Small assay labs keep asking us for a bench instrument that fills 96- and 384-well plates with reagent, eight wells at a time, without buying a robot. Think 500 a year at a middle price: solid, but no luxury. It should dose 5 to 350 µl in 5 µl steps, and staff set the volume on the machine. Plates follow the ANSI/SLAS footprint, 127.76 x 85.48 mm, up to 15 mm high.

It has to take the autoclavable tubing cassette these labs already use: eight silicone tubes, 1.3 mm bore, stretched round a rotor 22.5 mm across its pressing edges, ending in eight tips in a row at 9 mm pitch. The cassette hangs between two faces 92 mm apart, on tabs that want slots at least 7 mm wide and 4.5 mm deep. Seen from the front, the lower tabs seat 42 mm right of the rotor axis and 13 mm below it, the upper ones 32.5 mm right and 12 mm above. The tips hang 62.5 mm right of the axis. Hooking it on pulls each run of tubes with up to 50 N.

In use, with everything that moves out, it gets 420 x 400 mm of bench and must fit under a 200 mm sash. One person carries it, so 8 kg at most. People will lean a hand on the pump head, say 70 N, and it mustn't bend or tip. They'll also spill a plate now and then (50 ml) and wipe up with ethanol, and none of that may reach the electrics. Priming liquid needs somewhere to go, 100 ml or more before emptying. The pump must not run unless its rotor is covered. Power is 230 V through a C14 inlet, and the labs' computers talk RS-232 through a 25-pin plug.

**Design reasoning**

**1. What the brief asks of the mechanics**

- A 384-well plate has 24 columns at 4.5 mm, so the tips must cover 23 x 4.5 = 103.5 mm, plus the way to a priming position.
- Eight tips at 9 mm reach sixteen rows only if plate or tips also shift 4.5 mm sideways.
- Two runs of tubes at 50 N load the rotor with 100 N.
- A 70 N hand on the pump's front face acts 124.5 mm ahead of the wall that carries it: 8.7 N m.

**2. The plate moves, the tips stand still**

Moving tips need tubes longer by the travel. At 1.3 mm bore that is 103.5 x 1.33 = 137 µl more dead volume a channel, over 1 ml for eight. So the pump is fixed above a deck and a carrier takes the plate under the tips. The plate seat lies 77.5 mm above the bench. A 15 mm plate passes 7.5 mm under the pump plates.

**3. Rotor: rolling needles, three discs**

Four 2.5 mm stainless needles on a 10 mm radius give the 22.5 mm the cassette wants. Two needles carry the tubes, each pressed with 50 x √2 = 71 N.

- Fixed pins would slide on silicone. At a friction of 0.5 that costs 2 x 71 x 0.5 x 11.25 mm = 0.8 N m, more than a 0.55 N m motor holds.
- Needles rolling in PTFE-filled bushes at 0.12 need 0.19 N m. The NEMA 17 motor should give about 0.34 N m running, an estimate still to be tested.
- A middle disc halves the needles' span to 35 mm. Bending is then 35.5 x 35 / 8 = 155 N mm, or 101 MPa. Without it, 71 x 70 / 8 gives 405 MPa and the needles bend for good.
- The 8 mm shaft runs in two sealed 696 bearings 95 mm apart. With 100 N in the middle it sees about 51 MPa at its set-screw flat.

An Oldham coupling takes the offset between the rotor's bearings and the motor's.

**4. Pump frame: two plates and one beam**

The cassette needs two slotted faces 92 mm apart, so these plates also hold the bearings. A 22 x 12 mm beam joins them between the two runs of tubes. Two dowels at each end line the bearings up. Under the 70 N hand the beam's rear joint takes 70 x 101 = 7.1 N m. Its screws sit 6 mm above the beam's lower edge, so each M4 pulls about 590 N. The rear plate reaches through the cover to the bulkhead, where two M4 screws 19 mm above the pad's lower edge pull about 230 N each. They enter a motor mount that is tied to a partition, so the sheet wall does not take the moment alone.

**5. Carrier drive: a round rack**

A belt needs a pulley at each end of the wet deck. A 5 mm round rack fixed in the carrier needs one sealed shaft hole. The 36-tooth pinion, module 0.8, feeds 90.5 mm a turn, so 0.23 mm at half steps. The 0.18 N m motor pushes with 0.18 / 0.0144 = 12.5 N at most. The price is that the rack comes 64 mm out of the left side at the end of travel.

Each 5 mm rail is clamped in one end block and floats 0.5 mm either way in the other, so a difference in spacing cannot bind the four bushes.

**6. Row shift without a second motor**

Only 6.5 mm lies between carrier and spill floor, and a second motor also wants a driver and a moving cable. Instead the carrier overruns. A bar in it strikes an end block, and two pins on the bar drive a row slide, with the plate adapter, 2.25 mm either way. The last 384-well column is at -128.6 mm from home. The bar is touched at -132 at the earliest and the shift is complete at -141. The carrier stops at -142, and at +11 on the other side. A ball plunger holds the bar in three positions, the middle one for 96 wells.

**7. Liquid below, mains behind**

- A recess 280 x 110 x 3 mm in the deck holds about 80 ml.
- The pinion housing stands in it on an O-ring, with a lip seal round the motor shaft.
- A foam strip closes the deck against the bulkhead. Weep holes drain what gets past.
- The 24 V supply stands 10 mm off the floor under a steel shield.
- At home a trough lies under the tips. Its spout runs into a tank longer than the spout's travel.
- The keypad is a closed membrane.

**8. Covering the rotor**

A steel hood slides 100 mm on two rods. Only in the last 3 mm of its way out does its slider press the microswitch that the main board needs before it drives the pump.

**Making it, at 500 a year**

- Base, bulkhead, partition, shield, hood: laser-cut and bent steel, with bend reliefs and clinched nuts or studs, so there are no tools to pay for.
- Deck: laser blank, one shallow press draw with sloped walls, front lip bent.
- Cover: moulded PC-ABS, 2.5 mm walls, 1° draft. Its stepped panel, bosses and windows justify a tool.
- Pump plates, beam, carrier, end blocks, adapter: milled 6061-T6, anodised, with round inside corners.
- Trough and tank: milled polypropylene, which stands ethanol. Row slide and pinion housing: milled acetal.
- Shaft, discs, index vane: turned. Rails and needles: ground bar. Rack: milled. Pinion: hobbed.
- Key membrane: formed PET. Digit overlay: cut PET film.
- Bought: motors, bearings, bushes, coupling, ball plungers, slot sensors, supply, C14 inlet with fuse, switches, pushwheels, serial socket, mains lead, 25-pin extension lead.

**Assembly**

1. Fit nuts, feet, supply, inlet, mains switch and main board in the base.
2. Join partition, bulkhead and shield, with the trough sensor bedded in sealant; screw them in; stick on the foam strip.
3. Build motor, seals and pinion onto the deck; lay it in.
4. Build the carrier with rack, bar and row slide; thread the rails, add the end blocks, screw down. Bed the home sensor in sealant and screw it on.
5. Join beam and rear plate and offer them to the bulkhead; bring the drive up behind and screw through. Add the rotor, then the front plate.
6. Fit slider, rods and hood.
7. Fit the controls in the cover; hinge it on and close it.
8. Add tank, adapter, lock and trough.

**Check against the brief**

- Bench space: met while dispensing, about 375 x 360 mm with the rack out. Plugs at the back and drawing out the trough take more. So the box holds a mains lead and a 25-pin extension lead, both with angled plugs that must fit the 40 mm left behind; their depth has still to be checked. May the trough, drawn out for cleaning, take the depth to about 495 mm, plugs included? That is 95 mm too much, and stays open until the buyer answers.
- Height: met, 154 mm of 200 mm.
- Mass: met, 6.4 kg of 8 kg.
- Plates: met for the footprint, by a seat of 128.4 x 86.2 mm. 15 mm plates clear the pump; whether they clear the tips isn't shown, as the tips' height must first be measured on a cassette. Tip position in 384 wells is to be tested, as seat play, backlash and half a step add up to about 0.5 mm.
- Dose: setting it on the machine is met, by the pushwheels; the volume is to be tested. Two needles trap at most 14.1 x 1.33 = 19 µl, less what pinch and stretch take. If about 10 µl remain, as I estimate, 5 µl is half a pitch.
- Cassette fit: met for the 92 mm between faces and the places of the tabs. The slots are just 7 mm wide at the narrowest and 4.5 mm deep, so their drawing must allow no minus.
- Cassette pull: met for strength, with 101 MPa in the needles and 51 MPa in the shaft, where annealed stainless yields at about 205 MPa; motor torque to be tested.
- 70 N on the pump: met for beam and screws: 7100 / 528 = 13 MPa in the beam, of the 240 MPa that 6061-T6 stands, and 590 N on an M4 that bears 1800 N even in class 50. Frame stiffness is to be tested. Tipping is met: I put the weight, 63 N, about 130 mm behind the front feet and, with the carrier out, 100 mm inside the left ones. The pump overhangs the front feet by 10 mm, the tank by 46 mm, and by 46 mm at the left too, so tipping starts at 63 x 100 / 46 = 137 N on the tank's left end. With the front feet 60 mm further back it would start at 63 x 70 / 70 = 63 N on the pump, less than the hand's 70 N, and at only 63 x 70 / 106 = 42 N on the tank.
- Spill: met for volume; the seals are to be tested, and so is the PC-ABS cover in ethanol. The two sensors that look through the bulkhead have 0.2 mm of room all round, where splashes would get past, so both are bedded in silicone sealant, to be tested with the seals. The pushwheels and rocker switches have no seals, so liquid can run past their buttons to the contacts: sealed switches or soft covers must be added before release.
- Waste: met, about 120 ml up to the tank's notch, against 100 ml.
- Rotor covered: missed. The switch keeps the pump off until the hood is out, but the hood closes the top only, and the sides between the plates stay open to fingers. Guards between the plates must close the sides and underside, leaving tube slits too narrow for a finger; the one that opens for the cassette needs a switch in series with the hood's, sealed because spills reach it there. How that guard makes way for hands stretching the tubes round the rotor, and where its switch sits, has still to be worked out.
- Mains and serial: met for the connectors; the RS-232 link is to be tested.
- Cost: not costed. Parts, tools and labour have to be priced, and the buyer asked what a middle price is.

Known trade-offs: the bench must stay clear at the left for the rack. The row setting is not sensed, so each run starts with a reference run that resets the bar, and a pin shows the setting.

**The rotor and the switches are still open**

The model below has neither the guards and their switch nor sealed or covered pushwheels and rocker switches yet. They hold up its release.

design.py (build123d, millimetres) builds the pieces and their assembly, and ends with product, the parts list, where each made piece names the folder of its shop programs. Its other words: bodies: what moves as one, the first standing still; joins: how the copies of a body hold; joints: a tree, each at 0 in the pose drawn; holds_by: the pair that keeps a setting, or hand, or load; stops: copies that meet at the end of a range; couples: gears, screws, belts and cables; followers: pushed along until they touch; springs: their two ends; order: each copy with the way it comes from, and how far; show: about six seconds of the product at work; comes_out: pulls right out; pushed: stays until it is moved on; yearly: how many are made in a year; spec: the ratings, loads, sizes and flows of such a product; turn: leaves its place by turning; harnesses: wires and cables with their ends, holds and runs, cut to length. Part 1 of 3:

FILE: design.py
"""Eight-channel microplate reagent dispenser for 96- and 384-well plates, without its tubing cassette."""
import math

from build123d import *


# Base, deck and inner frame
SHEET, PLATE = 1.5, 2  # base and deck; bulkhead and partition
HALF, BACK, FRONT = 154.5, 195, -125
FLOOR_Z, LIP_Z, DECK_Z, SEAM_Z = 5, 42, 59, 93
LIP_LAP, LEDGE = 4, 14  # the base's front reaches up behind the deck's lip
WALL_Y = 3.5  # bulkhead's face
SPILL_X, SPILL_Y, SPILL_DEEP = 140, (-118, -8), 3
VENTS = [(25 + 14.3 * k, 41) for k in range(8)]
FEET = [(x, y) for x in (-135, 135) for y in (-111, 170)]  # far enough forward that a hand on the pump or tank doesn't tip it
WEEP_HOLES = [(x, -6) for x in (-140, 140)]
DECK_END, STRIP_T, STRIP_H = WALL_Y - 2, 3, 10  # the deck's edge presses into a foam strip on the bulkhead
EAR_X = HALF - SHEET - 0.15
SIDE_SCREW_Y, SIDE_SCREW_Z = 22, (84, 101)
PARTITION_X = -44
FLOOR_SCREWS = [(-135, 12.5), (135, 12.5), (-52, 112)]
PARTITION_SCREWS = [(-52, 30), (-52, 50)]
GROMMET_AT = (-20, 28)
HINGE_X, HINGE_HOLES, HINGE_LOW, HINGE_HIGH, HINGE_PIN = (-90, 90), (-9, 9), 11, 20, 2.7
CLINCH_D = 4.2  # seat of an M3 clinch nut or standoff
FLOOR_TOP = FLOOR_Z + SHEET

# Cover and controls
WALL, DRAFT, TOP_Z = 2.5, 1, 154
COVER_X = EAR_X + 0.55 + WALL
RECESS_X, PANEL_Z, KNEE_Y, SLOPE = -19, 131, 64, 36
FILM, MEMBRANE, EMBOSS = 0.5, 0.254, 0.5  # the membrane is 0.010 inch polyester
OVERLAY_X, KEY_OVERLAY_Y, DIGIT_OVERLAY_Y = (-5, 151), (4, 60), (3.5, 36)
KEY_L, KEY_W, KEY_TOP, KEY_GAP, KEY_TRAVEL = 15.5, 10, PANEL_Z + EMBOSS, 0.05, 0.25
KEYS = [(58.5 + 18 * k, 28.5) for k in range(5)]
LAMPS = [(KEYS[0][0], 47), (KEYS[-1][0], 47)]
BOSSES = [(47, 42), (142, 42), (76.5, 17), (112.5, 17)]
PLUGS, PLUG_Z = (94, 108), 113.5
ROCKER_AT, ROCKER_L, ROCKER_W, MAINS_ROCKER_W = (66, 18.5), 26, 16, 24
DIGITS_AT, DIGIT_PITCH, DIGITS_L, DIGITS_W, DIGITS_DEEP = (117, 18.5), 7.62, 52.5, 24, 24
DIGIT_X = [(k - 2.5) * DIGIT_PITCH for k in (0, 1, 2, 4, 5)]
BUTTONS, BUTTON_TRAVEL = [(x, y) for x in DIGIT_X for y in (-8.5, 8.5)], 1.8
GUIDE_X, GUIDE_Z, GUIDE_HOLES = 101, 84, (-4.5, 4.5)

# Inside the rocker switches, from the panel's face: each pole has a sprung plunger that tips a see-saw contact blade
PIVOT_Z, ROCKER_TILT, ROCKER_DEEP, TAB_X, TAB_T, TAB_W = 1, 10, 12.5, -7, 0.8, 4.8
MAINS_POLES, PLATE_POLES = (-5.5, 5.5), (0,)
BLADE_Z, BLADE_TOP, BLADE_T, BLADE_TILT, BLADE_EAR, BLADE_EAR_H, CONTACT_X = -9.2, 0.8, 0.6, 15, 3.05, 3.4, (-7.5, -6)
NOSE_D, NOSE_SHANK, STEM_D, STEM_L, SPRING_SEAT = 3, 3, 4.6, 8.5, 0.5
# From the pivot to the centre of the plunger's nose, at rest on the tipped blade
NOSE_OUT = ((PIVOT_Z - BLADE_Z) * math.cos(math.radians(BLADE_TILT)) - BLADE_TOP - NOSE_D / 2) / math.cos(math.radians(ROCKER_TILT + BLADE_TILT))
SPRING_D, SPRING_WIRE, SPRING_FITTED = 2.8, 0.35, SPRING_SEAT + NOSE_OUT - NOSE_SHANK

# Pump, about the rotor's axis
AXIS_X, MID_Y, AXIS_Z = -84.5, -66, 116
SPAN, FRONT_PLATE, REAR_PLATE = 92, 9, 12
PUMP_OUTLINE = [(-42.5, -16), (54.5, -16), (54.5, -1.5), (45, -1.5), (45, 20.5), (-15.5, 20.5), (-42.5, 5.5)]
SLOT_DEEP = 4.5
BEAM_AT, BEAM_W, BEAM_H = (27, -3), 22, 12
BEAM_SCREWS = [(BEAM_AT[0] + x, BEAM_AT[1]) for x in (-6.5, 6.5)]
DOWEL_D, DOWEL_L, BEAM_DOWELS = 3, 8, [(BEAM_AT[0], BEAM_AT[1] + z) for z in (-3, 3)]  # they line the two bearings up
DOWEL_SEAT = DOWEL_D + 0.02
PUMP_SCREWS = [(-25, 7), (25, 7)]
BEARING_BORE, BEARING_D, BEARING_W, BEARING_BOSS = 6, 15, 5, 2  # 696
JOURNAL, BEARING_SEAT = BEARING_BORE + 0.006, BEARING_D + 0.01  # k5, H7
SHAFT_D, DRIVE_D, FLAT = 8, 5, 0.5
DISC_D, DISC_T, DISC_PITCH = 30, 8, 36
NEEDLES, NEEDLE_D, NEEDLE_R, NEEDLE_SEAT, ROTOR_ANGLE = 4, 2.5, 10, 5.5, 190
NEEDLE_L = 2 * (DISC_PITCH - DISC_T / 2 + NEEDLE_SEAT) - 1
NEEDLE_BUSH_D, NEEDLE_BUSH_L = 4.5, 5
MOUNT_L, MOUNT_WALL, MOUNT_SCREWS, MOUNT_EARTH = 42, 4, [(-32.5, -16), (-5.5, -16)], (-31, -12, -14)
COUPLING_D, COUPLING_L, COUPLING_HUB, COUPLING_SCREWS = 20, 23, 7, (-8, 8)
VANE_D, VANE_T, VANE_HUB_D, VANE_HUB_L, VANE_SCREW, INDEX_R, INDEX_DROP = 40, 1.5, 14, 7.5, 4, 17, 26
PUMP_MOTOR = dict(side=42.3, length=48, pitch=31, deep=4.5, shaft=24, flat=15)  # NEMA 17
MOTOR_Y = WALL_Y + PLATE + MOUNT_L
COUPLING_Y = MOTOR_Y - PUMP_MOTOR["shaft"] + COUPLING_HUB - COUPLING_L / 2
VANE_Y = COUPLING_Y + COUPLING_L / 2 + 1.5
PUMP_REAR, PUMP_FRONT = MID_Y + SPAN / 2, MID_Y - SPAN / 2

# Rotor cover, about the middle of its guide rods
HOOD_X, HOOD_Y, HOOD_Z, HOOD_W, HOOD_T, HOOD_TRAVEL = -86.5, -11.5, 142.5, 67, 1, 100
HANDLE_SCREWS = [(-12, -1), (18, -1)]
ROD_X, SLIDER_L, SLIDER_H, LUG = (-21.5, 21.5), 34, 9, 10
SLIDER_SCREWS, SLIDER_BORES = (-10, 10), (5.2, 5.1)  # the reamed right bore keeps the cover level
ROD_Y = WALL_Y + PLATE
ROD_L = HOOD_TRAVEL + SLIDER_L
SLIDER_Y = ROD_Y + ROD_L - SLIDER_L / 2
LUG_X = PARTITION_X - 0.6 - HOOD_X
DETENT_Y = [ROD_Y + ROD_L - LUG / 2 - y for y in (0, HOOD_TRAVEL)]
HOOD_EARTH = (120, -8.5)
SWITCH_Y, SWITCH_Z, SWITCH_HOLES = ROD_Y + SLIDER_L - LUG - 8.7, 134, (-4.75, 4.75)

# Plate carrier, about the middle of the rails
RAIL_Z, RAIL_D, RAIL_Y, RAIL_SEAT, PLAY = 67.5, 5, (-41.5, 41.5), 7, 0.05
BLOCK_X, BLOCK_L, BLOCK_SCREW_X, BLOCK_FLOOR = 143, 100, 147.5, 2.5
RAIL_GROUND = RAIL_D - 0.02  # f7
RAIL_FLOAT = 0.5  # either way, in the slot at a rail's free end
BLOCK_DOWEL, BLOCK_DOWEL_IN = (150, 46), 4.7  # places the rails, and so the rack, on the deck
CARRIER_X, CARRIER_TAIL, CARRIER_Y, WINDOW_X = (-1, 128), 132, (-47, 58), (12, 112)
UNDER, BRIDGE, CARRIER_TOP, SEAT = -5, 4, 7, 10
TRAVEL = (-BLOCK_X - CARRIER_X[0], BLOCK_X - CARRIER_TAIL)
NEST_X, NEST_L, NEST_W = -9, 128.4, 86.2  # SBS nest, ANSI/SLAS 1
ADAPTER_X, ADAPTER_Y = (-7, 113), (-55.5, NEST_W / 2)
NEST_WALL, REAR_STOPS, SIDE_LUGS = 2, [(-7, 21), (79, 107)], [(-36, -30), (30, 36)]
PEGS, TONGUE_X, HOOK_X, ADAPTER_TILT = [(28, 13), (86, 13)], (22, 92), (50, 70), 5
LOCK_AT, LOCK_L, LOCK_W, LOCK_H = (-10.3, -49.5, SEAT - 0.3), 10.5, 6, 5
LOCK_SPRING = 0.6  # fitted height of the lock's wave washer, which is drawn as a plain ring
FRONT_STOPS, SIDE_STOP_SCREWS, STOP_END = [(14.5, -52.3), (91.5, -52.3)], [(138, 17), (138, 29.5)], 144
BAR_X, BAR_Y, BAR_W, BAR_Z, BAR_H = (-6, 137), 51, 8, 0, 4.1  # at home it clears the right block in every setting
BAR_STROKE, BAR_DWELL, ROW_SHIFT = 4, 1, 2.25  # either side of the 96-well rows; the dwell lies before the carrier's stops
CAM_PINS, CAM_Y, GUIDE_PINS, BAR_DETENT, BAR_DETENT_Z = (14, 100), 52, (38, 83), 60.5, 2
GUIDE_PIN_L, TONGUE_T, CAM_DEEP = 12, 2.7, 2.3
POINTER_X = 120  # this pin of the bar stands beside the row slide and shows its setting
FLAG_X, FLAG_END, HOME_X = (CARRIER_TAIL - 13, CARRIER_TAIL), 66, CARRIER_TAIL - 1  # dark from home to the right stop
TROUGH_X, TROUGH_W, TROUGH_Y, TROUGH_Z, TROUGH_H = -22, 16, (-87, 43), 10.5, 13
SPOUT_Y, GUTTER_R, BED_TOP = -79, 6, 16.5
SNAP_Y, SNAP_Z, FIN_Z = 38, 13, 19
GUTTER = Vector(0, SPOUT_Y, GUTTER_R + 1.5), Vector(0, TROUGH_Y[1] - GUTTER_R - 2, GUTTER_R + 3.5)  # its floor falls to the spout
BUSH_D, BUSH_L, RACK_SCREW_X = 7, 5, 123
MODULE, TEETH, BACKLASH, PINION_X, PINION_W = 0.8, 36, 0.1, -60, 4.5
RACK_X, RACK_GAPS = (-76.5, CARRIER_X[1]), range(-6, 60)
RACK_PITCH_Y = RAIL_D / 2 - MODULE
PINION_Y = MID_Y + RACK_PITCH_Y + MODULE * TEETH / 2
PINION_Z, HUB_D, HUB_L, HUB_SCREW_Z = RAIL_Z + RAIL_D / 2 - PINION_W, 18, 5.5, -2.5
FEED = math.pi * MODULE * TEETH / 360  # mm a degree
BOSS_D, BOSS_H, BOSS_SEAL, MOTOR_DROP = 48, 3.5, 44, 6
SPIGOT_D, SPIGOT_L, LIP_SEAL_D, LIP_SEAL_H = 14, 1.3, 10, 2
CARRIER_MOTOR = dict(side=35, length=34, pitch=26, deep=4, shaft=22, flat=10)  # NEMA 14
SENSOR_SCREW = 16  # from the fork to its screw

# Detents and seals
PLUNGER, BAR_PLUNGER = dict(d=4, length=9, ball=2.5, stroke=0.8), dict(d=3, length=7, ball=1.5, stroke=0.4)
DETENT_D, BAR_DETENT_D = 0.8 * PLUNGER["ball"], 1
CORD, GLAND = 1.5, 1.15  # O-rings, squeezed by 23%

# Waste tank
TANK_X, TANK_DEEP, TANK_Z, TANK_WALL, TANK_BACK, TANK_FRONT = (-181, -3), 32, (18, 68), 3, 8, 7
TANK_SCREW_X, TANK_SCREW_Z, TANK_BORE, TANK_RELEASE = (-142, -41), 52.5, 4.8, 3.5
SPACER_D, SPACER_L = 10, TANK_DEEP - TANK_FRONT - TANK_BACK - TANK_RELEASE
SPINDLE_D, SPINDLE_Z = TANK_BORE - 0.1, (-3, 1.6, TANK_DEEP + 1)  # tip, shoulder and front end, from the deck's lip
SEAL_GROOVES = [(3.15, z, 1.4) for z in (3.2, 26.7)]  # diameter, place and width, for O-rings 3 x 1
SET_GROOVE, RELIEF = (4, TANK_BACK + SPACER_L / 2, 3.2), (2.3, SPINDLE_Z[1] - 0.7, 1.4)
DRAIN_AT = (-166, 25.5)

# Electrics
MAINS_SWITCH_AT = (155, 78)
INLET_AT, INLET_CUT = (-115, 50), (27.5, 32)  # IEC 60320 C14
SUPPLY_AT, SUPPLY_HOLES = (-105, 70), (74, 62)
SUPPLY_LIFT = 10  # keeps it off the floor
SHIELD_X, SHIELD_END, SHIELD_Z, SHIELD_T, SHIELD_SCREWS = (-150, -59), 129, (14, 59), 1, [(-135, 47), (-75, 47)]
EARTH_AT = (-70, 170)
BOARD_T, STANDOFF = 1.6, 8
MAIN_SIZE, MAIN_HOLES = (150, 96), (140, 86)
MAIN_AT = (65, BACK - SHEET - 0.4 - MAIN_SIZE[1] / 2)  # the serial socket's flange lies on the rear wall
DSUB_PITCH, DSUB_FACE = 47.1, 9.12  # lugs of the D-sub 25 socket
DSUB_Y = MAIN_SIZE[1] / 2 - DSUB_FACE
KEY_BOARD_X, KEY_BOARD_Y, TACT_H = (42, 147), (12, 58), 11
DIGIT_BOARD = (52, 36)
KEY_BOARD_TOP = KEY_TOP - MEMBRANE - KEY_GAP - TACT_H
MAIN_Z, TIE_H, RING = FLOOR_Z + STANDOFF, 4.2, 0.8
KEY_NETS = ["+5V", "GND", "START", "PRIME", "EMPTY", "STEP", "STOP", "PLATE", "ERROR_LAMP", "POWER_LAMP"]
DIGIT_NETS = [*(f"DIGIT{k}" for k in range(1, 6)), "BIT1", "BIT2", "BIT4", "BIT8", "GND"]
COILS = ["A1", "A2", "B2", "B1"]

UNC_4 = 2.85
PITCH = {2: 0.4, UNC_4: 0.635, 3: 0.5, 4: 0.7, 8: 1.25}
UP, DOWN, LEFT, RIGHT, FORE, AFT = (0, 0, 1), (0, 0, -1), (-1, 0, 0), (1, 0, 0), (0, -1, 0), (0, 1, 0)
ON, BELOW = (Align.CENTER, Align.CENTER, Align.MIN), (Align.CENTER, Align.CENTER, Align.MAX)
CUT = Mode.SUBTRACT
SLOPE_PLANE = Plane(Location((0, KNEE_Y, PANEL_Z), (SLOPE, 0, 0)))


def at(point, axis=UP, x=None):
    return Location(Plane(origin=point, z_dir=axis, x_dir=x))


def grid(length, width, x=0, y=0):
    return [(x + i * length / 2, y + j * width / 2) for i in (-1, 1) for j in (-1, 1)]


def rect(x, y, radius=0, mode=Mode.ADD):
    """A rectangle from x[0] to x[1] and from y[0] to y[1]."""
    with Locations((sum(x) / 2, sum(y) / 2)):
        size = abs(x[1] - x[0]), abs(y[1] - y[0])
        RectangleRounded(*size, radius, mode=mode) if radius else Rectangle(*size, mode=mode)


def holes(places, d, depth):
    with Locations(*places):
        Cylinder(d / 2, depth, align=BELOW, mode=CUT)


def tapped(places, d, depth):
    """Blind threads, with the tap drill's run-out under them."""
    holes(places, d, depth)
    holes(places, d - PITCH[d], depth + 2.5 * PITCH[d])


def reamed(places, d, depth):
    """Blind dowel holes, with the drill's run-out under them."""
    holes(places, d, depth)
    holes(places, d - 0.2, depth + 0.6)


def bent(corners, t):
    """The section of a sheet, t thick and bent to an inside radius of t; its outer corners run anticlockwise."""
    with BuildSketch(mode=Mode.PRIVATE) as section:
        with BuildLine():
            Polyline(*corners)
            offset(amount=t, side=Side.LEFT, kind=Kind.INTERSECTION)
        make_face()
        for corner in corners[1:-1]:
            outer, inner = section.vertices().sort_by_distance(corner)[:2]
            fillet(outer, 2 * t)
            fillet(section.vertices().sort_by_distance(inner)[0], t)
    return section.sketch


def corners_at(sketch, *points):
    return [sketch.vertices().sort_by_distance(point)[0] for point in points]


# ---------------------------------------------------------------- housing

def make_base():
    nose_end, bend, inner = FRONT + SHEET + 0.2, 2 * SHEET, HALF - SHEET - 0.4
    ledge_z, bend_y = DECK_Z - SHEET, (nose_end + bend + 1.5, BACK - bend - 1.5)
    with BuildPart() as base:
        with BuildSketch(Plane.YZ):  # front, floor and rear wall
            add(bent([(nose_end, LIP_Z + LIP_LAP), (nose_end, FLOOR_Z), (BACK, FLOOR_Z), (BACK, SEAM_Z)], SHEET))
        extrude(amount=inner, both=True)
        with BuildSketch(Plane.YZ.offset(HALF - bend)):  # corner reliefs
            rect((nose_end, BACK), (FLOOR_Z, FLOOR_Z + bend + 1.5))
        reliefs = extrude(amount=bend, mode=CUT)
        mirror(reliefs, Plane.YZ, mode=CUT)
        with BuildSketch(Plane.XZ.offset(-bend_y[0])):
            add(bent([(0, FLOOR_Z), (HALF, FLOOR_Z), (HALF, FLOOR_Z + 2 * bend)], SHEET))
        side = [extrude(amount=bend_y[0] - bend_y[1])]
        with BuildSketch(Plane.YZ.offset(HALF)):
            Polygon((nose_end, FLOOR_Z + bend), (BACK, FLOOR_Z + bend), (BACK, SEAM_Z), (WALL_Y, SEAM_Z),
                    (WALL_Y, ledge_z - bend), (nose_end, ledge_z - bend), align=None)
        side.append(extrude(amount=-SHEET))
        with BuildSketch(Plane.XZ.offset(-WALL_Y + 2)):  # ledge under the deck
            add(bent([(HALF, ledge_z - 2 * bend), (HALF, ledge_z), (HALF - LEDGE, ledge_z)], SHEET))
        side.append(extrude(amount=WALL_Y - 2 - nose_end - 2))
        mirror(side, Plane.YZ)
        with BuildSketch(Plane.YZ):
            with Locations(*VENTS):
                SlotOverall(50, 5, rotation=90)
            with Locations((SIDE_SCREW_Y, SIDE_SCREW_Z[0])):
                Circle(1.7)
        extrude(amount=HALF, both=True, mode=CUT)
        with BuildSketch(Plane.YZ.offset(-HALF)):
            with Locations(MAINS_SWITCH_AT):
                Rectangle(ROCKER_L - 2, MAINS_ROCKER_W - 2)
        extrude(amount=SHEET, mode=CUT)
        with BuildSketch(Plane.XZ.offset(-BACK)):  # rear wall
            with Locations(INLET_AT):
                RectangleRounded(*INLET_CUT, 1.5)
            with Locations((MAIN_AT[0], MAIN_Z + BOARD_T + 6.3)):
                RectangleRounded(41, 11, 2)  # D-sub 25
                with GridLocations(DSUB_PITCH, 1, 2, 1):
                    Circle(1.55)
            with Locations(*[(x + dx, SEAM_Z - HINGE_LOW) for x in HINGE_X for dx in HINGE_HOLES]):
                Circle(CLINCH_D / 2)
        extrude(amount=SHEET, mode=CUT)
        holes([(x, y, FLOOR_TOP) for x, y in FLOOR_SCREWS + grid(*SUPPLY_HOLES[::-1], *SUPPLY_AT)], 3.4, SHEET)
        holes([(x, y, FLOOR_TOP) for x, y in grid(*MAIN_HOLES, *MAIN_AT)], CLINCH_D, SHEET)
        holes([(*EARTH_AT, FLOOR_TOP)], 4, SHEET)
        holes([(x, y, FLOOR_TOP) for x, y in WEEP_HOLES], 6, SHEET)
        holes([(s * BLOCK_SCREW_X, MID_Y, ledge_z) for s in (-1, 1)], CLINCH_D, SHEET)
    return base.part


def deck_form(t, margin=0):
    """All that lies t or more under the deck's face."""
    with BuildPart() as form:
        with BuildSketch(Plane.YZ):
            rect((FRONT + t, DECK_END + margin), (LIP_Z - margin, DECK_Z - t))
        extrude(amount=HALF + margin, both=True)
        fillet(form.edges().filter_by(Axis.X).group_by(Axis.Z)[-1].sort_by(Axis.Y)[0], 2 * SHEET - t)
        grow = t * math.tan(math.radians(22.5))
        with BuildSketch(Plane.XY.offset(DECK_Z - t)):
            rect((-SPILL_X - grow, SPILL_X + grow), (SPILL_Y[0] - grow, SPILL_Y[1] + grow), 9 + grow)
        extrude(amount=-SPILL_DEEP, taper=45, mode=CUT)
        rim, foot = (form.faces().filter_by(Plane.XY).sort_by(Axis.Z)[k] for k in (-1, 1))
        fillet(rim.inner_wires()[0].edges(), 2 * SHEET - t + 0.5)
        foot = form.faces().filter_by(Plane.XY).sort_by(Axis.Z)[1]
        fillet(foot.edges(), SHEET + t + 0.5)
    return form.part


def make_deck():
    with BuildPart() as deck:
        add(deck_form(0))
        add(deck_form(SHEET), mode=CUT)
        floor = DECK_Z - SPILL_DEEP
        holes([(PINION_X, PINION_Y, floor)], SPIGOT_D + 0.1, SHEET)
        holes([(s * BLOCK_DOWEL[0], MID_Y + s * BLOCK_DOWEL[1], DECK_Z) for s in (-1, 1)], DOWEL_D + 0.1, SHEET)
        holes([(x, y, floor) for x, y in grid(*[CARRIER_MOTOR["pitch"]] * 2, PINION_X, PINION_Y)], 3.4, SHEET)
        holes([(s * BLOCK_SCREW_X, MID_Y, DECK_Z) for s in (-1, 1)], 3.4, SHEET)
        holes([at((x, FRONT, TANK_SCREW_Z), FORE) for x in TANK_SCREW_X], CLINCH_D, SHEET)
    return deck.part


FOOT_NUTS = [Pos(x, y, FLOOR_TOP + PLATE) for x, y in FLOOR_SCREWS]
BULKHEAD_NUTS = [*FOOT_NUTS[:2], *[at((s * (EAR_X - PLATE), SIDE_SCREW_Y, z), (-s, 0, 0)) for s in (-1, 1) for z in SIDE_SCREW_Z],
                 *[at((GUIDE_X + x, ROD_Y, GUIDE_Z), AFT) for x in GUIDE_HOLES]]
PARTITION_NUTS = [FOOT_NUTS[2], *[at((x, ROD_Y + PLATE, z), AFT) for x, z in PARTITION_SCREWS]]
SHIELD_NUTS = [at((x, ROD_Y + SHIELD_T, z), AFT) for x, z in SHIELD_SCREWS]
TROUGH_SENSOR = at((TROUGH_X, ROD_Y, RAIL_Z + FIN_Z), FORE, RIGHT)
HOME_SENSOR = at((HOME_X, ROD_Y, RAIL_Z + CARRIER_TOP - 1), FORE, LEFT)


def make_bulkhead():  # it and the partition are bonded to the base by their clinch nuts, and screws on toothed washers
    side, top, bend = HALF - SHEET, 106, 2 * PLATE
    tower = HOOD_X - HOOD_W / 2 + 2, HOOD_X + HOOD_W / 2 - 2
    with BuildPart() as wall:
        with BuildSketch(Plane.XZ.offset(-WALL_Y)) as face:
            rect((-side + 0.3, side - 0.3), (FLOOR_TOP + bend, 72))
            rect((-EAR_X + bend, EAR_X - bend), (72, top))
            rect(tower, (top, HOOD_Z + 3.7))
            rect((tower[0] - 2.5, tower[1]), (top, HOOD_Z - 16))  # closes the cover's notch under the rotor cover's skirts
            rect((tower[0], tower[1] + 2.5), (top, HOOD_Z - SLIDER_H / 2 - 1))
            fillet(face.vertices().group_by(Axis.Y)[-1], 2)
            with Locations((AXIS_X, AXIS_Z)):
                Circle(6, mode=CUT)
                with Locations(*PUMP_SCREWS):
                    Circle(2.25, mode=CUT)
            with Locations(*[(HOOD_X + x, HOOD_Z) for x in ROD_X], *PARTITION_SCREWS, *SHIELD_SCREWS):
                Circle(1.7, mode=CUT)
            with Locations(*[(place.position.X, place.position.Z) for place in (TROUGH_SENSOR, HOME_SENSOR)]):
                Rectangle(6.8, 12.4, mode=CUT)
            with Locations(GROMMET_AT):
                Circle(10, mode=CUT)
        extrude(amount=-PLATE)
        with BuildSketch(Plane.XY.offset(top)):  # ears for the side screws
            add(bent([(side - 2 * bend, WALL_Y), (EAR_X, WALL_Y), (EAR_X, SIDE_SCREW_Y + 7)], PLATE))
            mirror(about=Plane.YZ)
        extrude(amount=74 - top)
        with BuildSketch(Plane.YZ):
            add(bent([(WALL_Y, FLOOR_TOP + 2 * bend), (WALL_Y, FLOOR_TOP), (WALL_Y + 15, FLOOR_TOP)], PLATE))
        extrude(amount=side - 2, both=True)
        holes([TROUGH_SENSOR * Pos(SENSOR_SCREW, 0, PLATE)], 3.4, PLATE)
        holes([HOME_SENSOR * Pos(SENSOR_SCREW, 0, PLATE)], 3, PLATE)
        holes(BULKHEAD_NUTS, CLINCH_D, PLATE)
    return wall.part


def make_partition():  # braces the pump and carries the rotor cover's rods, switch and detents
    outer, bend, top = PARTITION_X + PLATE, 2 * PLATE, HOOD_Z + 4.5
    front, rear = ROD_Y, ROD_Y + ROD_L + PLATE
    with BuildPart() as partition:
        with BuildSketch(Plane.YZ.offset(PARTITION_X)):
            Polygon((front + bend, 22), (30, 22), (30, 60), (90, 60), (90, FLOOR_TOP + bend), (rear - bend, FLOOR_TOP + bend),
                    (rear - bend, top), (SWITCH_Y - 3, top), (SWITCH_Y - 3, 110), (front + bend, 110), align=None)
        extrude(amount=PLATE)
        with BuildSketch(Plane.XY.offset(22)):
            add(bent([(outer - 16, front), (outer, front), (outer, front + 2 * bend)], PLATE))
        extrude(amount=38)
        with BuildSketch(Plane.XY.offset(top)):
            add(bent([(outer, rear - 2 * bend), (outer, rear), (HOOD_X + ROD_X[0] - 6, rear)], PLATE))
        extrude(amount=-25)
        with BuildSketch(Plane.XZ.offset(-90)):
            add(bent([(outer - 16, FLOOR_TOP), (outer, FLOOR_TOP), (outer, FLOOR_TOP + 2 * bend)], PLATE))
        extrude(amount=-44)
        holes(PARTITION_NUTS, CLINCH_D, PLATE)
        holes([at((outer, MOTOR_Y + y, AXIS_Z + z), RIGHT) for y, z in MOUNT_SCREWS], 4.5, PLATE)
        holes([at((HOOD_X + x, rear, HOOD_Z), AFT) for x in ROD_X], 3.4, PLATE)
        holes([at((outer, SWITCH_Y, SWITCH_Z + z), RIGHT) for z in SWITCH_HOLES], 2, PLATE)
        holes([at((outer, y, HOOD_Z), RIGHT) for y in DETENT_Y], PLUNGER["d"], PLATE)
    return partition.part


def make_drip_shield():  # roofs the supply under the rotor cover, and screens its terminals from the vents
    (left, right), (bottom, top), bend = SHIELD_X, SHIELD_Z, 2 * SHIELD_T
    front, rear = ROD_Y + bend + 1, SHIELD_END + bend + 1
    with BuildPart() as shield:
        with BuildSketch(Plane.XZ.offset(-front)):
            add(bent([(right, top - 8), (right, top), (left, top), (left, bottom)], SHIELD_T))
        extrude(amount=front - SHIELD_END)
        with BuildSketch(Plane.YZ.offset(left + bend)):  # flange on the bulkhead, and a lip that keeps drips from the mains wires
            add(bent([(front + bend, top), (ROD_Y, top), (ROD_Y, top - 19)], SHIELD_T))
            add(bent([(SHIELD_END - bend, top - SHIELD_T), (rear, top - SHIELD_T), (rear, top + 6)], SHIELD_T))
        extrude(amount=right - left - 2 * bend)
        holes(SHIELD_NUTS, CLINCH_D, SHIELD_T)
    return shield.part


def cover_form(t):
    """All that lies t or more inside the cover's skin."""
    knee = KNEE_Y + t * math.tan(math.radians(SLOPE / 2))
    with BuildPart() as form:
        with BuildSketch(Plane.XY.offset(SEAM_Z)):
            rect((t - COVER_X, COVER_X - t), (t, BACK - t))
        extrude(amount=TOP_Z - SEAM_Z - t, taper=DRAFT)
        with BuildSketch(Plane.YZ.offset(RECESS_X - t)):
            Polygon((0, PANEL_Z - t), (knee, PANEL_Z - t), (knee + 30 / math.tan(math.radians(SLOPE)), PANEL_Z - t + 30),
                    (0, PANEL_Z + 30), align=None)
        extrude(amount=2 * COVER_X, mode=CUT)
        draft(form.faces().filter_by(Plane.YZ), Plane.XY.offset(PANEL_Z - t), 3)
        fillet([e for e in form.edges() if e.center().Z > SEAM_Z + 1], 1 if t else 2)
        if not t:  # beds for the overlays
            for plane, y, deep in ((Plane.XY.offset(PANEL_Z), KEY_OVERLAY_Y, MEMBRANE),
                                   (SLOPE_PLANE, DIGIT_OVERLAY_Y, FILM / math.cos(math.radians(SLOPE)))):
                with BuildSketch(plane):
                    rect(OVERLAY_X, y, 3)
                    offset(amount=0.5)
                extrude(amount=deep, dir=DOWN, mode=CUT)
    return form.part


def switch_windows(mode=Mode.ADD, rim=1):
    with Locations(ROCKER_AT):
        Rectangle(ROCKER_W - 2 * rim, ROCKER_L - 2, mode=mode)
    with Locations(DIGITS_AT):
        Rectangle(DIGITS_L - 2 * rim, DIGITS_W - 2, mode=mode)


def cover_moulding():
    with BuildPart() as cover:
        add(cover_form(0))
        add(cover_form(WALL), mode=CUT)
        with BuildSketch(Plane.XZ):  # notch for the pump and the rotor cover
            with Locations((HOOD_X, SEAM_Z)):
                Trapezoid(HOOD_W + 4, HOOD_Z + 6.5 - SEAM_Z, 90 - DRAFT, align=(Align.CENTER, Align.MIN))
        extrude(amount=-2 * WALL, mode=CUT)
        with BuildSketch(Plane.XY.offset(PANEL_Z)):
            with Locations(*KEYS):
                RectangleRounded(KEY_L + 0.5, KEY_W + 0.5, 0.5)
            with Locations(*LAMPS):
                Circle(1.5)
        extrude(amount=-WALL, mode=CUT)
        with BuildSketch(SLOPE_PLANE.offset(-FILM)) as windows:
            switch_windows()
        extrude(amount=-WALL, mode=CUT)
        extrude(windows.sketch, amount=WALL + 1, dir=DOWN, mode=CUT)
        with Locations(*[(x, y, KEY_BOARD_TOP) for x, y in BOSSES]):
            Cone(2.9, 3.1, PANEL_Z - WALL - KEY_BOARD_TOP, align=ON)
        fillet([e for e in cover.edges().filter_by(GeomType.CIRCLE) if abs(e.radius - 3.1) < 0.01], 0.7)
        holes([at((x, y, KEY_BOARD_TOP), DOWN) for x, y in BOSSES], 2.3, 8.5)
    return cover.part


def on_cover(x, y, z, normal, along=None):
    """A place on one of the cover's leaning walls, whose foot passes through x, y."""
    lean = math.tan(math.radians(DRAFT))
    return at(Vector(x, y, z) - Vector(normal) * (z - SEAM_Z) * lean, Vector(normal) + Vector(0, 0, lean), along)


PLUG_PLACES = [on_cover(x, 0, PLUG_Z, FORE) for x in PLUGS]
COVER_SCREWS = [at((s * (COVER_X - 0.1), SIDE_SCREW_Y, SIDE_SCREW_Z[1]), (s, 0, 0)) for s in (-1, 1)]
HINGE_SCREWS = [on_cover(x + dx, BACK, SEAM_Z + HINGE_HIGH, AFT) for x in HINGE_X for dx in HINGE_HOLES]


def make_cover():
    with BuildPart() as cover:
        add(cover_moulding())
        holes(PLUG_PLACES, 10, WALL + 1)
        holes(COVER_SCREWS + HINGE_SCREWS, 3.4, WALL + 1)
    return cover.part


def keypad_form(t, margin=0):
    """All that lies t or more under the keypad's face."""
    shrink = t * math.tan(math.radians(15))
    with BuildPart() as form:
        with BuildSketch(Plane.XY.offset(PANEL_Z - t)):
            rect(*[(low - margin, high + margin) for low, high in (OVERLAY_X, KEY_OVERLAY_Y)], 3)
        extrude(amount=t - 10)
        for place in KEYS:
            with BuildSketch(Plane.XY.offset(PANEL_Z - t)), Locations(place):
                RectangleRounded(KEY_L - 2 * shrink, KEY_W - 2 * shrink, 1.5 - shrink)
            extrude(amount=EMBOSS, taper=60)
    return form.part


def make_key_overlay():  # a closed membrane, whose embossed keys press the switches under it
    with BuildPart() as overlay:
        add(keypad_form(0))
        add(keypad_form(MEMBRANE), mode=CUT)
        holes([(x, y, PANEL_Z) for x, y in LAMPS], 3, MEMBRANE)  # the light pipes are sealed in with glue
    return overlay.part


def make_digit_overlay():
    with BuildPart() as overlay:
        with BuildSketch():
            rect(OVERLAY_X, DIGIT_OVERLAY_Y, 3)
            switch_windows(CUT, 0.4)
        extrude(amount=-FILM)
    return overlay.part


def make_guide_block():
    with BuildPart() as block:
        with BuildSketch(Plane.XZ):
            rect((-17, 17), (-6, SEAM_Z - GUIDE_Z - 0.3))
        extrude(amount=WALL_Y + 2)
        with BuildSketch(Plane.XZ.offset(WALL_Y + 0.5)) as roof:
            Polygon((-17, 3), (0, 8), (17, 3), (17, 11), (-17, 11), align=None)
            fillet(corners_at(roof, (0, 8)), 6)
        extrude(amount=5)
        holes([at((x, -WALL_Y - 2, 0), FORE) for x in GUIDE_HOLES], 3.4, WALL_Y + 2)
    return block.part


def make_tank():
    (left, right), (bottom, top) = TANK_X, TANK_Z
    with BuildPart() as tank:
        with BuildSketch(Plane.XZ):
            Polygon((left, bottom), (right - 5, bottom), (right - 5, 47), (right, 47), (right, top), (left, top), align=None)
        extrude(amount=TANK_DEEP)
        for end, front, floor in ((right - 5, TANK_FRONT, bottom + TANK_WALL), (right, TANK_FRONT, 47 + TANK_WALL), (right, TANK_WALL, DECK_Z)):
            with BuildSketch(Plane.XY.offset(top)):
                rect((left + 4, end - TANK_WALL), (front - TANK_DEEP, -TANK_BACK), 6.5)
            extrude(amount=floor - top, mode=CUT)
        with BuildSketch(Plane.XY.offset(top)):
            rect(TANK_X, (-4, 0))
        extrude(amount=DECK_Z - top, mode=CUT)
        with BuildSketch(Plane.XY.offset(top)):  # lets the trough's spout out at home
            rect((TROUGH_X - 5, right - TANK_WALL - 2), (-TANK_DEEP, -TANK_DEEP / 2))
        extrude(amount=-3.5, mode=CUT)
        holes([at((x, -TANK_DEEP, TANK_SCREW_Z), FORE) for x in TANK_SCREW_X], TANK_BORE, TANK_DEEP)
        holes([at((DRAIN_AT[0], 0, DRAIN_AT[1]), AFT)], 8, TANK_BACK)
    return tank.part


def make_tank_spacer():  # the grip of a captive thumb screw; its knurl is drawn plain
    with BuildPart() as spacer:
        Cylinder(SPACER_D / 2, SPACER_L)
        chamfer(spacer.edges().filter_by(GeomType.CIRCLE), 0.5)
        Hole(TANK_BORE / 2)
        holes([at((SPACER_D / 2, 0, 0), RIGHT)], 3, SPACER_D / 2)
    return spacer.part


def make_tank_screw():  # its O-rings stay in the tank's walls when it is undone
    tip, shoulder, end = SPINDLE_Z
    with BuildPart() as screw:
        with BuildSketch(Plane.XZ):
            rect((0, 1.5), (tip, shoulder))
            rect((0, SPINDLE_D / 2), (shoulder, end))
            for d, z, wide in (*SEAL_GROOVES, SET_GROOVE, RELIEF):
                rect((d / 2, SPINDLE_D), (z - wide / 2, z + wide / 2), mode=CUT)
        revolve(axis=Axis.Z)
        chamfer(screw.edges().group_by(Axis.Z)[0] + screw.edges().group_by(Axis.Z)[-1], 0.3)
    return screw.part


# ---------------------------------------------------------------- pump

def cassette_slots():
    """Sketches the upper, lower and rest slots for the cassette's tabs."""
    upper, lower = Vector(32.5, 12), Vector(42, -13)
    rect((upper.X, 60), (upper.Y, 30), 2.2)
    rect((lower.X, 60), (lower.Y, lower.Y + 7), 2.2)
    Polygon((-50, -6), (-37, -6), (-37, 5), (-11, 20.5), (-11, 25), (-50, 25), align=None)
    rect((-40.5, -33.5), (-12, 3), 2.2)  # the resting tab drops in behind a wall


def pump_plate(thick, inward):
    """A pump plate with its slotted face on y = 0; the rotor lies toward y = inward."""
    with BuildPart(mode=Mode.PRIVATE) as plate:
        with BuildSketch(Plane.XZ) as outline:
            Polygon(*PUMP_OUTLINE, align=None)
            fillet(corners_at(outline, PUMP_OUTLINE[0], PUMP_OUTLINE[3]), 3.2)
            fillet(corners_at(outline, PUMP_OUTLINE[1], PUMP_OUTLINE[2], PUMP_OUTLINE[4]), 1)
        extrude(amount=thick * inward)
        with BuildSketch(Plane.XZ):
            cassette_slots()
        extrude(amount=SLOT_DEEP * inward, mode=CUT)
    return plate.part


def make_front_plate():
    with BuildPart() as plate:
        add(pump_plate(FRONT_PLATE, 1))
        holes([at((0, 0, 0), AFT)], BEARING_SEAT, BEARING_W + 0.3)
        holes([at((0, 0, 0), AFT)], 11, BEARING_W + 1.5)
        with Locations(*[at((x, -FRONT_PLATE, z), FORE) for x, z in BEAM_SCREWS]):
            CounterBoreHole(2.25, 4, 4.2)
        reamed([at((x, 0, z), AFT) for x, z in BEAM_DOWELS], DOWEL_SEAT, DOWEL_L / 2)
    return plate.part


def make_rear_plate():
    with BuildPart() as plate:
        add(pump_plate(REAR_PLATE, -1))
        with BuildSketch(Plane.XZ):
            Circle(14)
        extrude(amount=BEARING_BOSS)
        with BuildSketch(Plane.XZ.offset(-REAR_PLATE)) as pad:  # reaches through the cover to the bulkhead
            rect((-31, 31), (2, 13), 3)
            Circle(12)
            fillet([v for v in pad.vertices() if abs(v.X) < 15 and abs(v.Y - 2) < 0.1], 4.5)
        extrude(amount=REAR_PLATE + PUMP_REAR - WALL_Y)
        holes([at((0, -BEARING_BOSS, 0), FORE)], BEARING_SEAT, BEARING_W)
        holes([at((0, -BEARING_BOSS, 0), FORE)], 11, 30)
        holes([at((x, 0, z), FORE) for x, z in PUMP_SCREWS], 4.5, 30)
        backs = [at((x, REAR_PLATE, z), AFT) for x, z in BEAM_SCREWS]
        holes(backs, 4.5, REAR_PLATE)
        holes(backs, 8, 4.2)
        reamed([at((x, 0, z), FORE) for x, z in BEAM_DOWELS], DOWEL_SEAT, DOWEL_L / 2)
    return plate.part


def make_beam():
    with BuildPart() as beam:
        Box(BEAM_W, SPAN, BEAM_H)
        tapped([at((x - BEAM_AT[0], s * SPAN / 2, 0), (0, s, 0)) for x, _ in BEAM_SCREWS for s in (-1, 1)], 4, 13)
        holes([at((0, s * SPAN / 2, z - BEAM_AT[1]), (0, s, 0)) for _, z in BEAM_DOWELS for s in (-1, 1)], DOWEL_D, DOWEL_L / 2 + 1.5)
    return beam.part


# The rotor's pieces lie along z, which points to the motor; the discs' set screws stand on +x, the coupling's on -x.
SHOULDER = SPAN / 2 - BEARING_BOSS
SHAFT_END = COUPLING_Y - MID_Y - COUPLING_L / 2 + COUPLING_HUB
SHAFT_STEPS = [(JOURNAL, -SPAN / 2 - BEARING_W, -SPAN / 2), (SHAFT_D - PLAY, -SPAN / 2, SHOULDER),
               (JOURNAL, SHOULDER, SHOULDER + BEARING_W + 0.5), (DRIVE_D - 0.02, SHOULDER + BEARING_W + 0.5, SHAFT_END)]
DISC_FLATS = [(SHAFT_D / 2 - FLAT, k * DISC_PITCH) for k in (-1, 0, 1)]
DRIVE_FLAT, FLAT_L = (DRIVE_D / 2 - FLAT, COUPLING_Y - MID_Y + COUPLING_SCREWS[0]), 4


def make_rotor_shaft():
    with BuildPart() as shaft:
        for d, start, end in SHAFT_STEPS:
            with Locations((0, 0, start)):
                Cylinder(d / 2, end - start, align=ON)
        chamfer(shaft.edges().group_by(Axis.Z)[0] + shaft.edges().group_by(Axis.Z)[-1], 0.3)
        with Locations(*[(x + 1, 0, z) for x, z in DISC_FLATS], (-DRIVE_FLAT[0] - 1, 0, DRIVE_FLAT[1])):
            Box(2, SHAFT_D, FLAT_L, mode=CUT)
    return shaft.part


def rotor_disc(needle_depth):
    with BuildPart() as disc:
        Cylinder(DISC_D / 2, DISC_T)
        chamfer(disc.edges().filter_by(GeomType.CIRCLE), 0.5)
        Hole(SHAFT_D / 2)
        with Locations((0, 0, DISC_T / 2)), PolarLocations(NEEDLE_R, NEEDLES, 180 / NEEDLES):
            Cylinder(NEEDLE_BUSH_D / 2, needle_depth, align=BELOW, mode=CUT)  # seats of the bushes that the needles roll in
        holes([at((DISC_D / 2, 0, 0), RIGHT)], 3, DISC_D / 2)
    return disc.part


def make_end_disc():
    return rotor_disc(NEEDLE_SEAT)


def make_middle_disc():
    return rotor_disc(DISC_T)


def make_needle():
    with BuildPart() as needle:
        Cylinder(NEEDLE_D / 2, NEEDLE_L)
    return needle.part


def make_index_vane():  # one hole for each needle
    with BuildPart() as vane:
        Cylinder(VANE_D / 2, VANE_T)
        Cylinder(VANE_HUB_D / 2, VANE_HUB_L, align=ON)
        Hole(DRIVE_D / 2)
        with PolarLocations(INDEX_R, NEEDLES):
            Hole(1.25)
        holes([at((VANE_HUB_D / 2, 0, VANE_SCREW), RIGHT)], 3, VANE_HUB_D / 2)
    return vane.part


def make_motor_mount():  # takes the pump's screws and ties it to the partition
    foot, sensor_y = PARTITION_X - AXIS_X, VANE_Y - MOTOR_Y
    with BuildPart() as mount:
        with BuildSketch(Plane.XZ) as face:
            rect((-31, 31), (-INDEX_DROP, 20))
            rect((31, foot), (-INDEX_DROP, -6))
            fillet(corners_at(face, (31, -6)), 6.5)
        extrude(amount=MOUNT_L)
        with BuildSketch(Plane.XZ.offset(MOUNT_WALL)):
            rect((-21, 21), (MOUNT_WALL - INDEX_DROP, 30), 6.5)
        extrude(amount=MOUNT_L, mode=CUT)
        with BuildSketch(Plane.XY.offset(-INDEX_DROP)), Locations((0, sensor_y)):
            RectangleRounded(11, 12.4, 2.2)
        extrude(amount=MOUNT_WALL, mode=CUT)
        holes([at((0, 0, 0), AFT)], 22.1, MOUNT_WALL)
        holes([at((x, 0, z), AFT) for x, z in grid(*[PUMP_MOTOR["pitch"]] * 2)], 3.4, MOUNT_WALL)
        holes([at((SENSOR_SCREW, sensor_y, -INDEX_DROP), DOWN)], 3, 2 * MOUNT_WALL)
        holes([at(MOUNT_EARTH, LEFT)], 4, 11)
        tapped([at((x, -MOUNT_L, z), FORE) for x, z in PUMP_SCREWS] + [at((foot, y, z), RIGHT) for y, z in MOUNT_SCREWS], 4, 11)
    return mount.part

def make_rotor_cover():
    half, top, bend = HOOD_W / 2, SLIDER_H / 2 + HOOD_T, 2 * HOOD_T
    skirt_end = SLIDER_Y + SLIDER_L / 2 - LUG - 1 - HOOD_Y
    with BuildPart() as hood:
        with BuildSketch(Plane.XZ.offset(-bend - 1)):
            add(bent([(half, -SLIDER_H / 2), (half, top), (-half, top), (-half, -15)], HOOD_T))
        extrude(amount=bend + 1 - skirt_end)
        with BuildSketch(Plane.YZ):
            add(bent([(skirt_end + 7, top), (0, top), (0, -SLIDER_H / 2)], HOOD_T))
        extrude(amount=half - bend, both=True)
        with BuildSketch(Plane.XZ):  # follows the slope of the pump plates
            Polygon((bend - half, -14.5), (-14, -SLIDER_H / 2), (bend - half, -SLIDER_H / 2), align=None)
        extrude(amount=-HOOD_T)
        holes([at((x, 0, z), FORE) for x, z in HANDLE_SCREWS], 3.4, HOOD_T)
        holes([(x, SLIDER_Y - HOOD_Y, top) for x in SLIDER_SCREWS], 3.4, HOOD_T)
        holes([at((-half, HOOD_EARTH[0] - HOOD_Y, HOOD_EARTH[1]), LEFT)], 4, HOOD_T)
    return hood.part


def make_handle():
    with BuildPart() as handle:
        with BuildSketch(Plane.XZ) as face:
            rect((-HOOD_W / 2 + 1, HOOD_W / 2 - 1), (-4.5, 5))
            rect((-27, 27), (5, 9.5))
            fillet(corners_at(face, (-27, 5), (27, 5)), 2.2)
        extrude(amount=7)
        tapped([at((x, 0, z), AFT) for x, z in HANDLE_SCREWS], 3, 3.8)
    return handle.part


def make_slider():  # its ramped lug takes a plunger's ball at either end and presses the cover switch
    half, front, rear = HOOD_W / 2 - 2.5, SLIDER_L / 2 - LUG, SLIDER_L / 2
    with BuildPart() as slider:
        with BuildSketch() as plan:
            Rectangle(2 * half, SLIDER_L)
            Polygon((half, front), (LUG_X - 1, front), (LUG_X, front + 2.5), (LUG_X, rear - 2.5), (LUG_X - 1, rear), (half, rear), align=None)
            fillet(corners_at(plan, (half, front)), 3.2)
        extrude(amount=SLIDER_H / 2, both=True)
        for x, d in zip(ROD_X, SLIDER_BORES):
            holes([at((x, -SLIDER_L / 2, 0), FORE)], d, SLIDER_L)
        holes([(x, 0, SLIDER_H / 2) for x in SLIDER_SCREWS], 3, SLIDER_H)
        holes([at((LUG_X, rear - LUG / 2, 0), RIGHT)], DETENT_D, 1)
    return slider.part


def make_guide_rod():
    with BuildPart() as rod:
        Cylinder(RAIL_D / 2, ROD_L, align=ON)
        tapped([at((0, 0, 0), DOWN), at((0, 0, ROD_L))], 3, 6)
    return rod.part


# ---------------------------------------------------------------- plate carrier

def make_rail():
    with BuildPart() as rail:
        Cylinder(RAIL_GROUND / 2, 2 * (BLOCK_X + RAIL_SEAT) - 0.6, rotation=(0, 90, 0))
        chamfer(rail.edges().filter_by(GeomType.CIRCLE), 0.5)
    return rail.part


def make_end_block():  # it clamps one rail and lets the other float, so the carrier's bushes alone set their spacing
    foot, wide, (floating, fixed) = DECK_Z - RAIL_Z, HALF - BLOCK_X, RAIL_Y
    with BuildPart() as block:
        with BuildSketch(Plane.XY.offset(foot)):
            rect((0, wide), (-BLOCK_L / 2, BLOCK_L / 2))
        extrude(amount=3.5 - foot)
        with BuildSketch(Plane.XY.offset(-3.2)):  # the rack passes over this
            rect((0, wide), (-34, 34))
        extrude(amount=7, mode=CUT)
        with BuildSketch(Plane.XY.offset(foot + BLOCK_FLOOR)):
            rect((-5, wide - 2.5), (-34, 34), 3.2)
        extrude(amount=7, mode=CUT)
        holes([(BLOCK_SCREW_X - BLOCK_X, 0, foot + BLOCK_FLOOR)], 3.4, BLOCK_FLOOR)
        reamed([at((0, fixed, 0), LEFT)], RAIL_D, RAIL_SEAT)
        with BuildSketch(Plane.YZ), Locations((floating, 0)):
            SlotOverall(RAIL_D + 2 * RAIL_FLOAT, RAIL_D + PLAY)
        extrude(amount=RAIL_SEAT, mode=CUT)
        holes([at((RAIL_SEAT / 2, fixed, foot), DOWN)], 3, -foot)  # the rail's set screw
        holes([(RAIL_SEAT / 2, fixed, 3.5)], 2, 3.5)
        reamed([at((BLOCK_DOWEL[0] - BLOCK_X, BLOCK_DOWEL[1], foot), DOWN)], DOWEL_D, BLOCK_DOWEL_IN)
    return block.part


def make_carrier():
    (left, right), (front, rear), lug, rib = CARRIER_X, CARRIER_Y, 36, (32.5, 37.5)
    trough = TROUGH_X - TROUGH_W / 2 - 0.35, TROUGH_X + TROUGH_W / 2 + 0.05  # the plunger keeps the trough to the right
    seat_x, seat_y = (trough[0] - 2.5, NEST_X), (ADAPTER_Y[0], TROUGH_Y[1] + 3)
    boss_x, boss_y = (BAR_DETENT - 4, BAR_DETENT + 4), BAR_Y + BAR_W / 2 + BAR_PLUNGER["length"]
    lock_x, lock_y, lock_z = LOCK_AT
    with BuildSketch() as seat:
        rect(seat_x, seat_y)
        rect((trough[0] - PLUNGER["length"], seat_x[0]), (SNAP_Y - 4.5, seat_y[1]))  # holds the trough's plunger
        fillet(corners_at(seat, (seat_x[0], SNAP_Y - 4.5)), 3.2)
    with BuildPart() as carrier:
        with BuildSketch(Plane.XY.offset(BRIDGE)) as plan:
            rect(CARRIER_X, CARRIER_Y)
            rect((right, CARRIER_TAIL), (45, rear))
            rect((right, STOP_END), (10, 33.5))
            add(seat.sketch)
            rect((NEST_X, left), (front, seat_y[1]))
            rect((NEST_X, lock_x + LOCK_W / 2), (seat_y[0], front))
            rect(boss_x, (rear, boss_y))  # holds the shift bar's plunger
            fillet(corners_at(plan, (right, 45), (right, 33.5), (right, 10), (lock_x + LOCK_W / 2, front), (left, seat_y[1]), *[(x, rear) for x in boss_x]), 3.2)
            rect(WINDOW_X, (-lug, rib[0]), 3.2, CUT)
            rect(WINDOW_X, (rib[1], 45.2), 3.2, CUT)  # the rib between them backs the row slide's tongue
        extrude(amount=CARRIER_TOP - BRIDGE)
        with BuildSketch(Plane.XY.offset(BRIDGE)):  # lugs and members; the pinion passes between the left ones
            add(plan.sketch_local)
            rect((-50, left), (-70, 70), mode=CUT)
            rect((-50, WINDOW_X[1] - 4), (-lug, rib[0]), mode=CUT)
            rect(WINDOW_X, (-70, 0), mode=CUT)
        extrude(amount=UNDER - BRIDGE)
        with BuildSketch(Plane.XY.offset(UNDER)):  # the side stop's lug passes over the end block
            rect((right, STOP_END), (0, 38))
        extrude(amount=7.5, mode=CUT)
        with BuildSketch(Plane.XY.offset(CARRIER_TOP)) as flag:  # breaks the home sensor's beam
            rect(FLAG_X, (rear, FLAG_END))
            rect((FLAG_X[0] - 4, FLAG_X[1]), (rear - 1, rear))
            fillet(corners_at(flag, (FLAG_X[0], rear)), 3.2)
        extrude(amount=-2)
        with BuildSketch(Plane.XY.offset(CARRIER_TOP)):
            add(seat.sketch)
        extrude(amount=BED_TOP - CARRIER_TOP)
        with BuildSketch(Plane.XY.offset(TROUGH_Z)):  # bed of the priming trough
            rect(trough, (-70, TROUGH_Y[1]), 2.2)
            rect((-50, TROUGH_X), (-36, 24))
        extrude(amount=10, mode=CUT)
        with BuildSketch(Plane.XY.offset(BRIDGE)):  # seat of the adapter's lock, whose walls stop it open and shut
            rect((NEST_X, lock_x + LOCK_W / 2), (seat_y[0], SIDE_LUGS[0][0] - 5))
        extrude(amount=lock_z - BRIDGE)
        for z, x, y in ((lock_z, lock_x - LOCK_W / 2, lock_y + LOCK_W / 2), (TROUGH_Z, TROUGH_X, lock_y + LOCK_W / 2 + 0.8)):
            with BuildSketch(Plane.XY.offset(z)):
                rect((x, left), (-70, y), 2.2)
            extrude(amount=10, mode=CUT)
        lead_in = [e for e in carrier.edges().group_by(Axis.Z)[-1].filter_by(Axis.Y) if abs(e.center().X - NEST_X) < 0.1]
        chamfer(lead_in, 1)
        with BuildSketch(Plane.XY.offset(CARRIER_TOP)):  # room for the adapter's lugs
            for y in SIDE_LUGS:
                rect((NEST_X - NEST_WALL - 0.3, left), (y[0] - 5, y[1] + 5), 2.2)
        extrude(amount=10, mode=CUT)
        with BuildSketch(Plane.XY.offset(BRIDGE)):  # and for the row slide's tongue
            rect((WINDOW_X[0] + 3.2, WINDOW_X[1] - 3.2), (rib[0] - 5, BAR_Y))
        extrude(amount=CARRIER_TOP, mode=CUT)
        with BuildSketch(Plane.XY.offset(BAR_Z)):
            rect((left - 5, CARRIER_TAIL), (BAR_Y - BAR_W / 2, BAR_Y + BAR_W / 2))
        extrude(amount=CARRIER_TOP, mode=CUT)
        holes([at((x, y, 0), way) for x, way in ((left - 3, LEFT), (right + 3, RIGHT)) for y in RAIL_Y], BUSH_D, 24)
        holes([at((right, 0, 0), RIGHT)], RAIL_D, right - WINDOW_X[1])
        holes([at((trough[0], SNAP_Y, SNAP_Z), RIGHT)], PLUNGER["d"], PLUNGER["length"])
        holes([at((BAR_DETENT, boss_y, BAR_DETENT_Z), AFT)], BAR_PLUNGER["d"], BAR_PLUNGER["length"])
        holes([(x, y, CARRIER_TOP) for x, y in SIDE_STOP_SCREWS + [(x, BAR_Y) for x in GUIDE_PINS]], 3, CARRIER_TOP - UNDER)
        holes([(RACK_SCREW_X, 0, CARRIER_TOP), LOCK_AT], 3, CARRIER_TOP)
    return carrier.part


def make_shift_bar():  # greased; the end blocks push it when the carrier overruns
    half = BAR_W / 2 - PLAY
    with BuildPart() as bar:
        with BuildSketch():
            rect(BAR_X, (-half, half))
            with Locations(*[(x, 0) for x in GUIDE_PINS]):
                SlotOverall(2 * (BAR_STROKE + BAR_DWELL) + 4.4, 4.3, mode=CUT)
        extrude(amount=BAR_H)
        with Locations(*[(x, CAM_Y - BAR_Y) for x in (*CAM_PINS, POINTER_X)]):
            Cylinder(1.5, CARRIER_TOP + CAM_DEEP - 0.1 - BAR_Z, align=ON)
        holes([at((BAR_DETENT + k * BAR_STROKE, half, BAR_DETENT_Z - BAR_Z), AFT) for k in (-1, 0, 1)], BAR_DETENT_D, 1)
    return bar.part
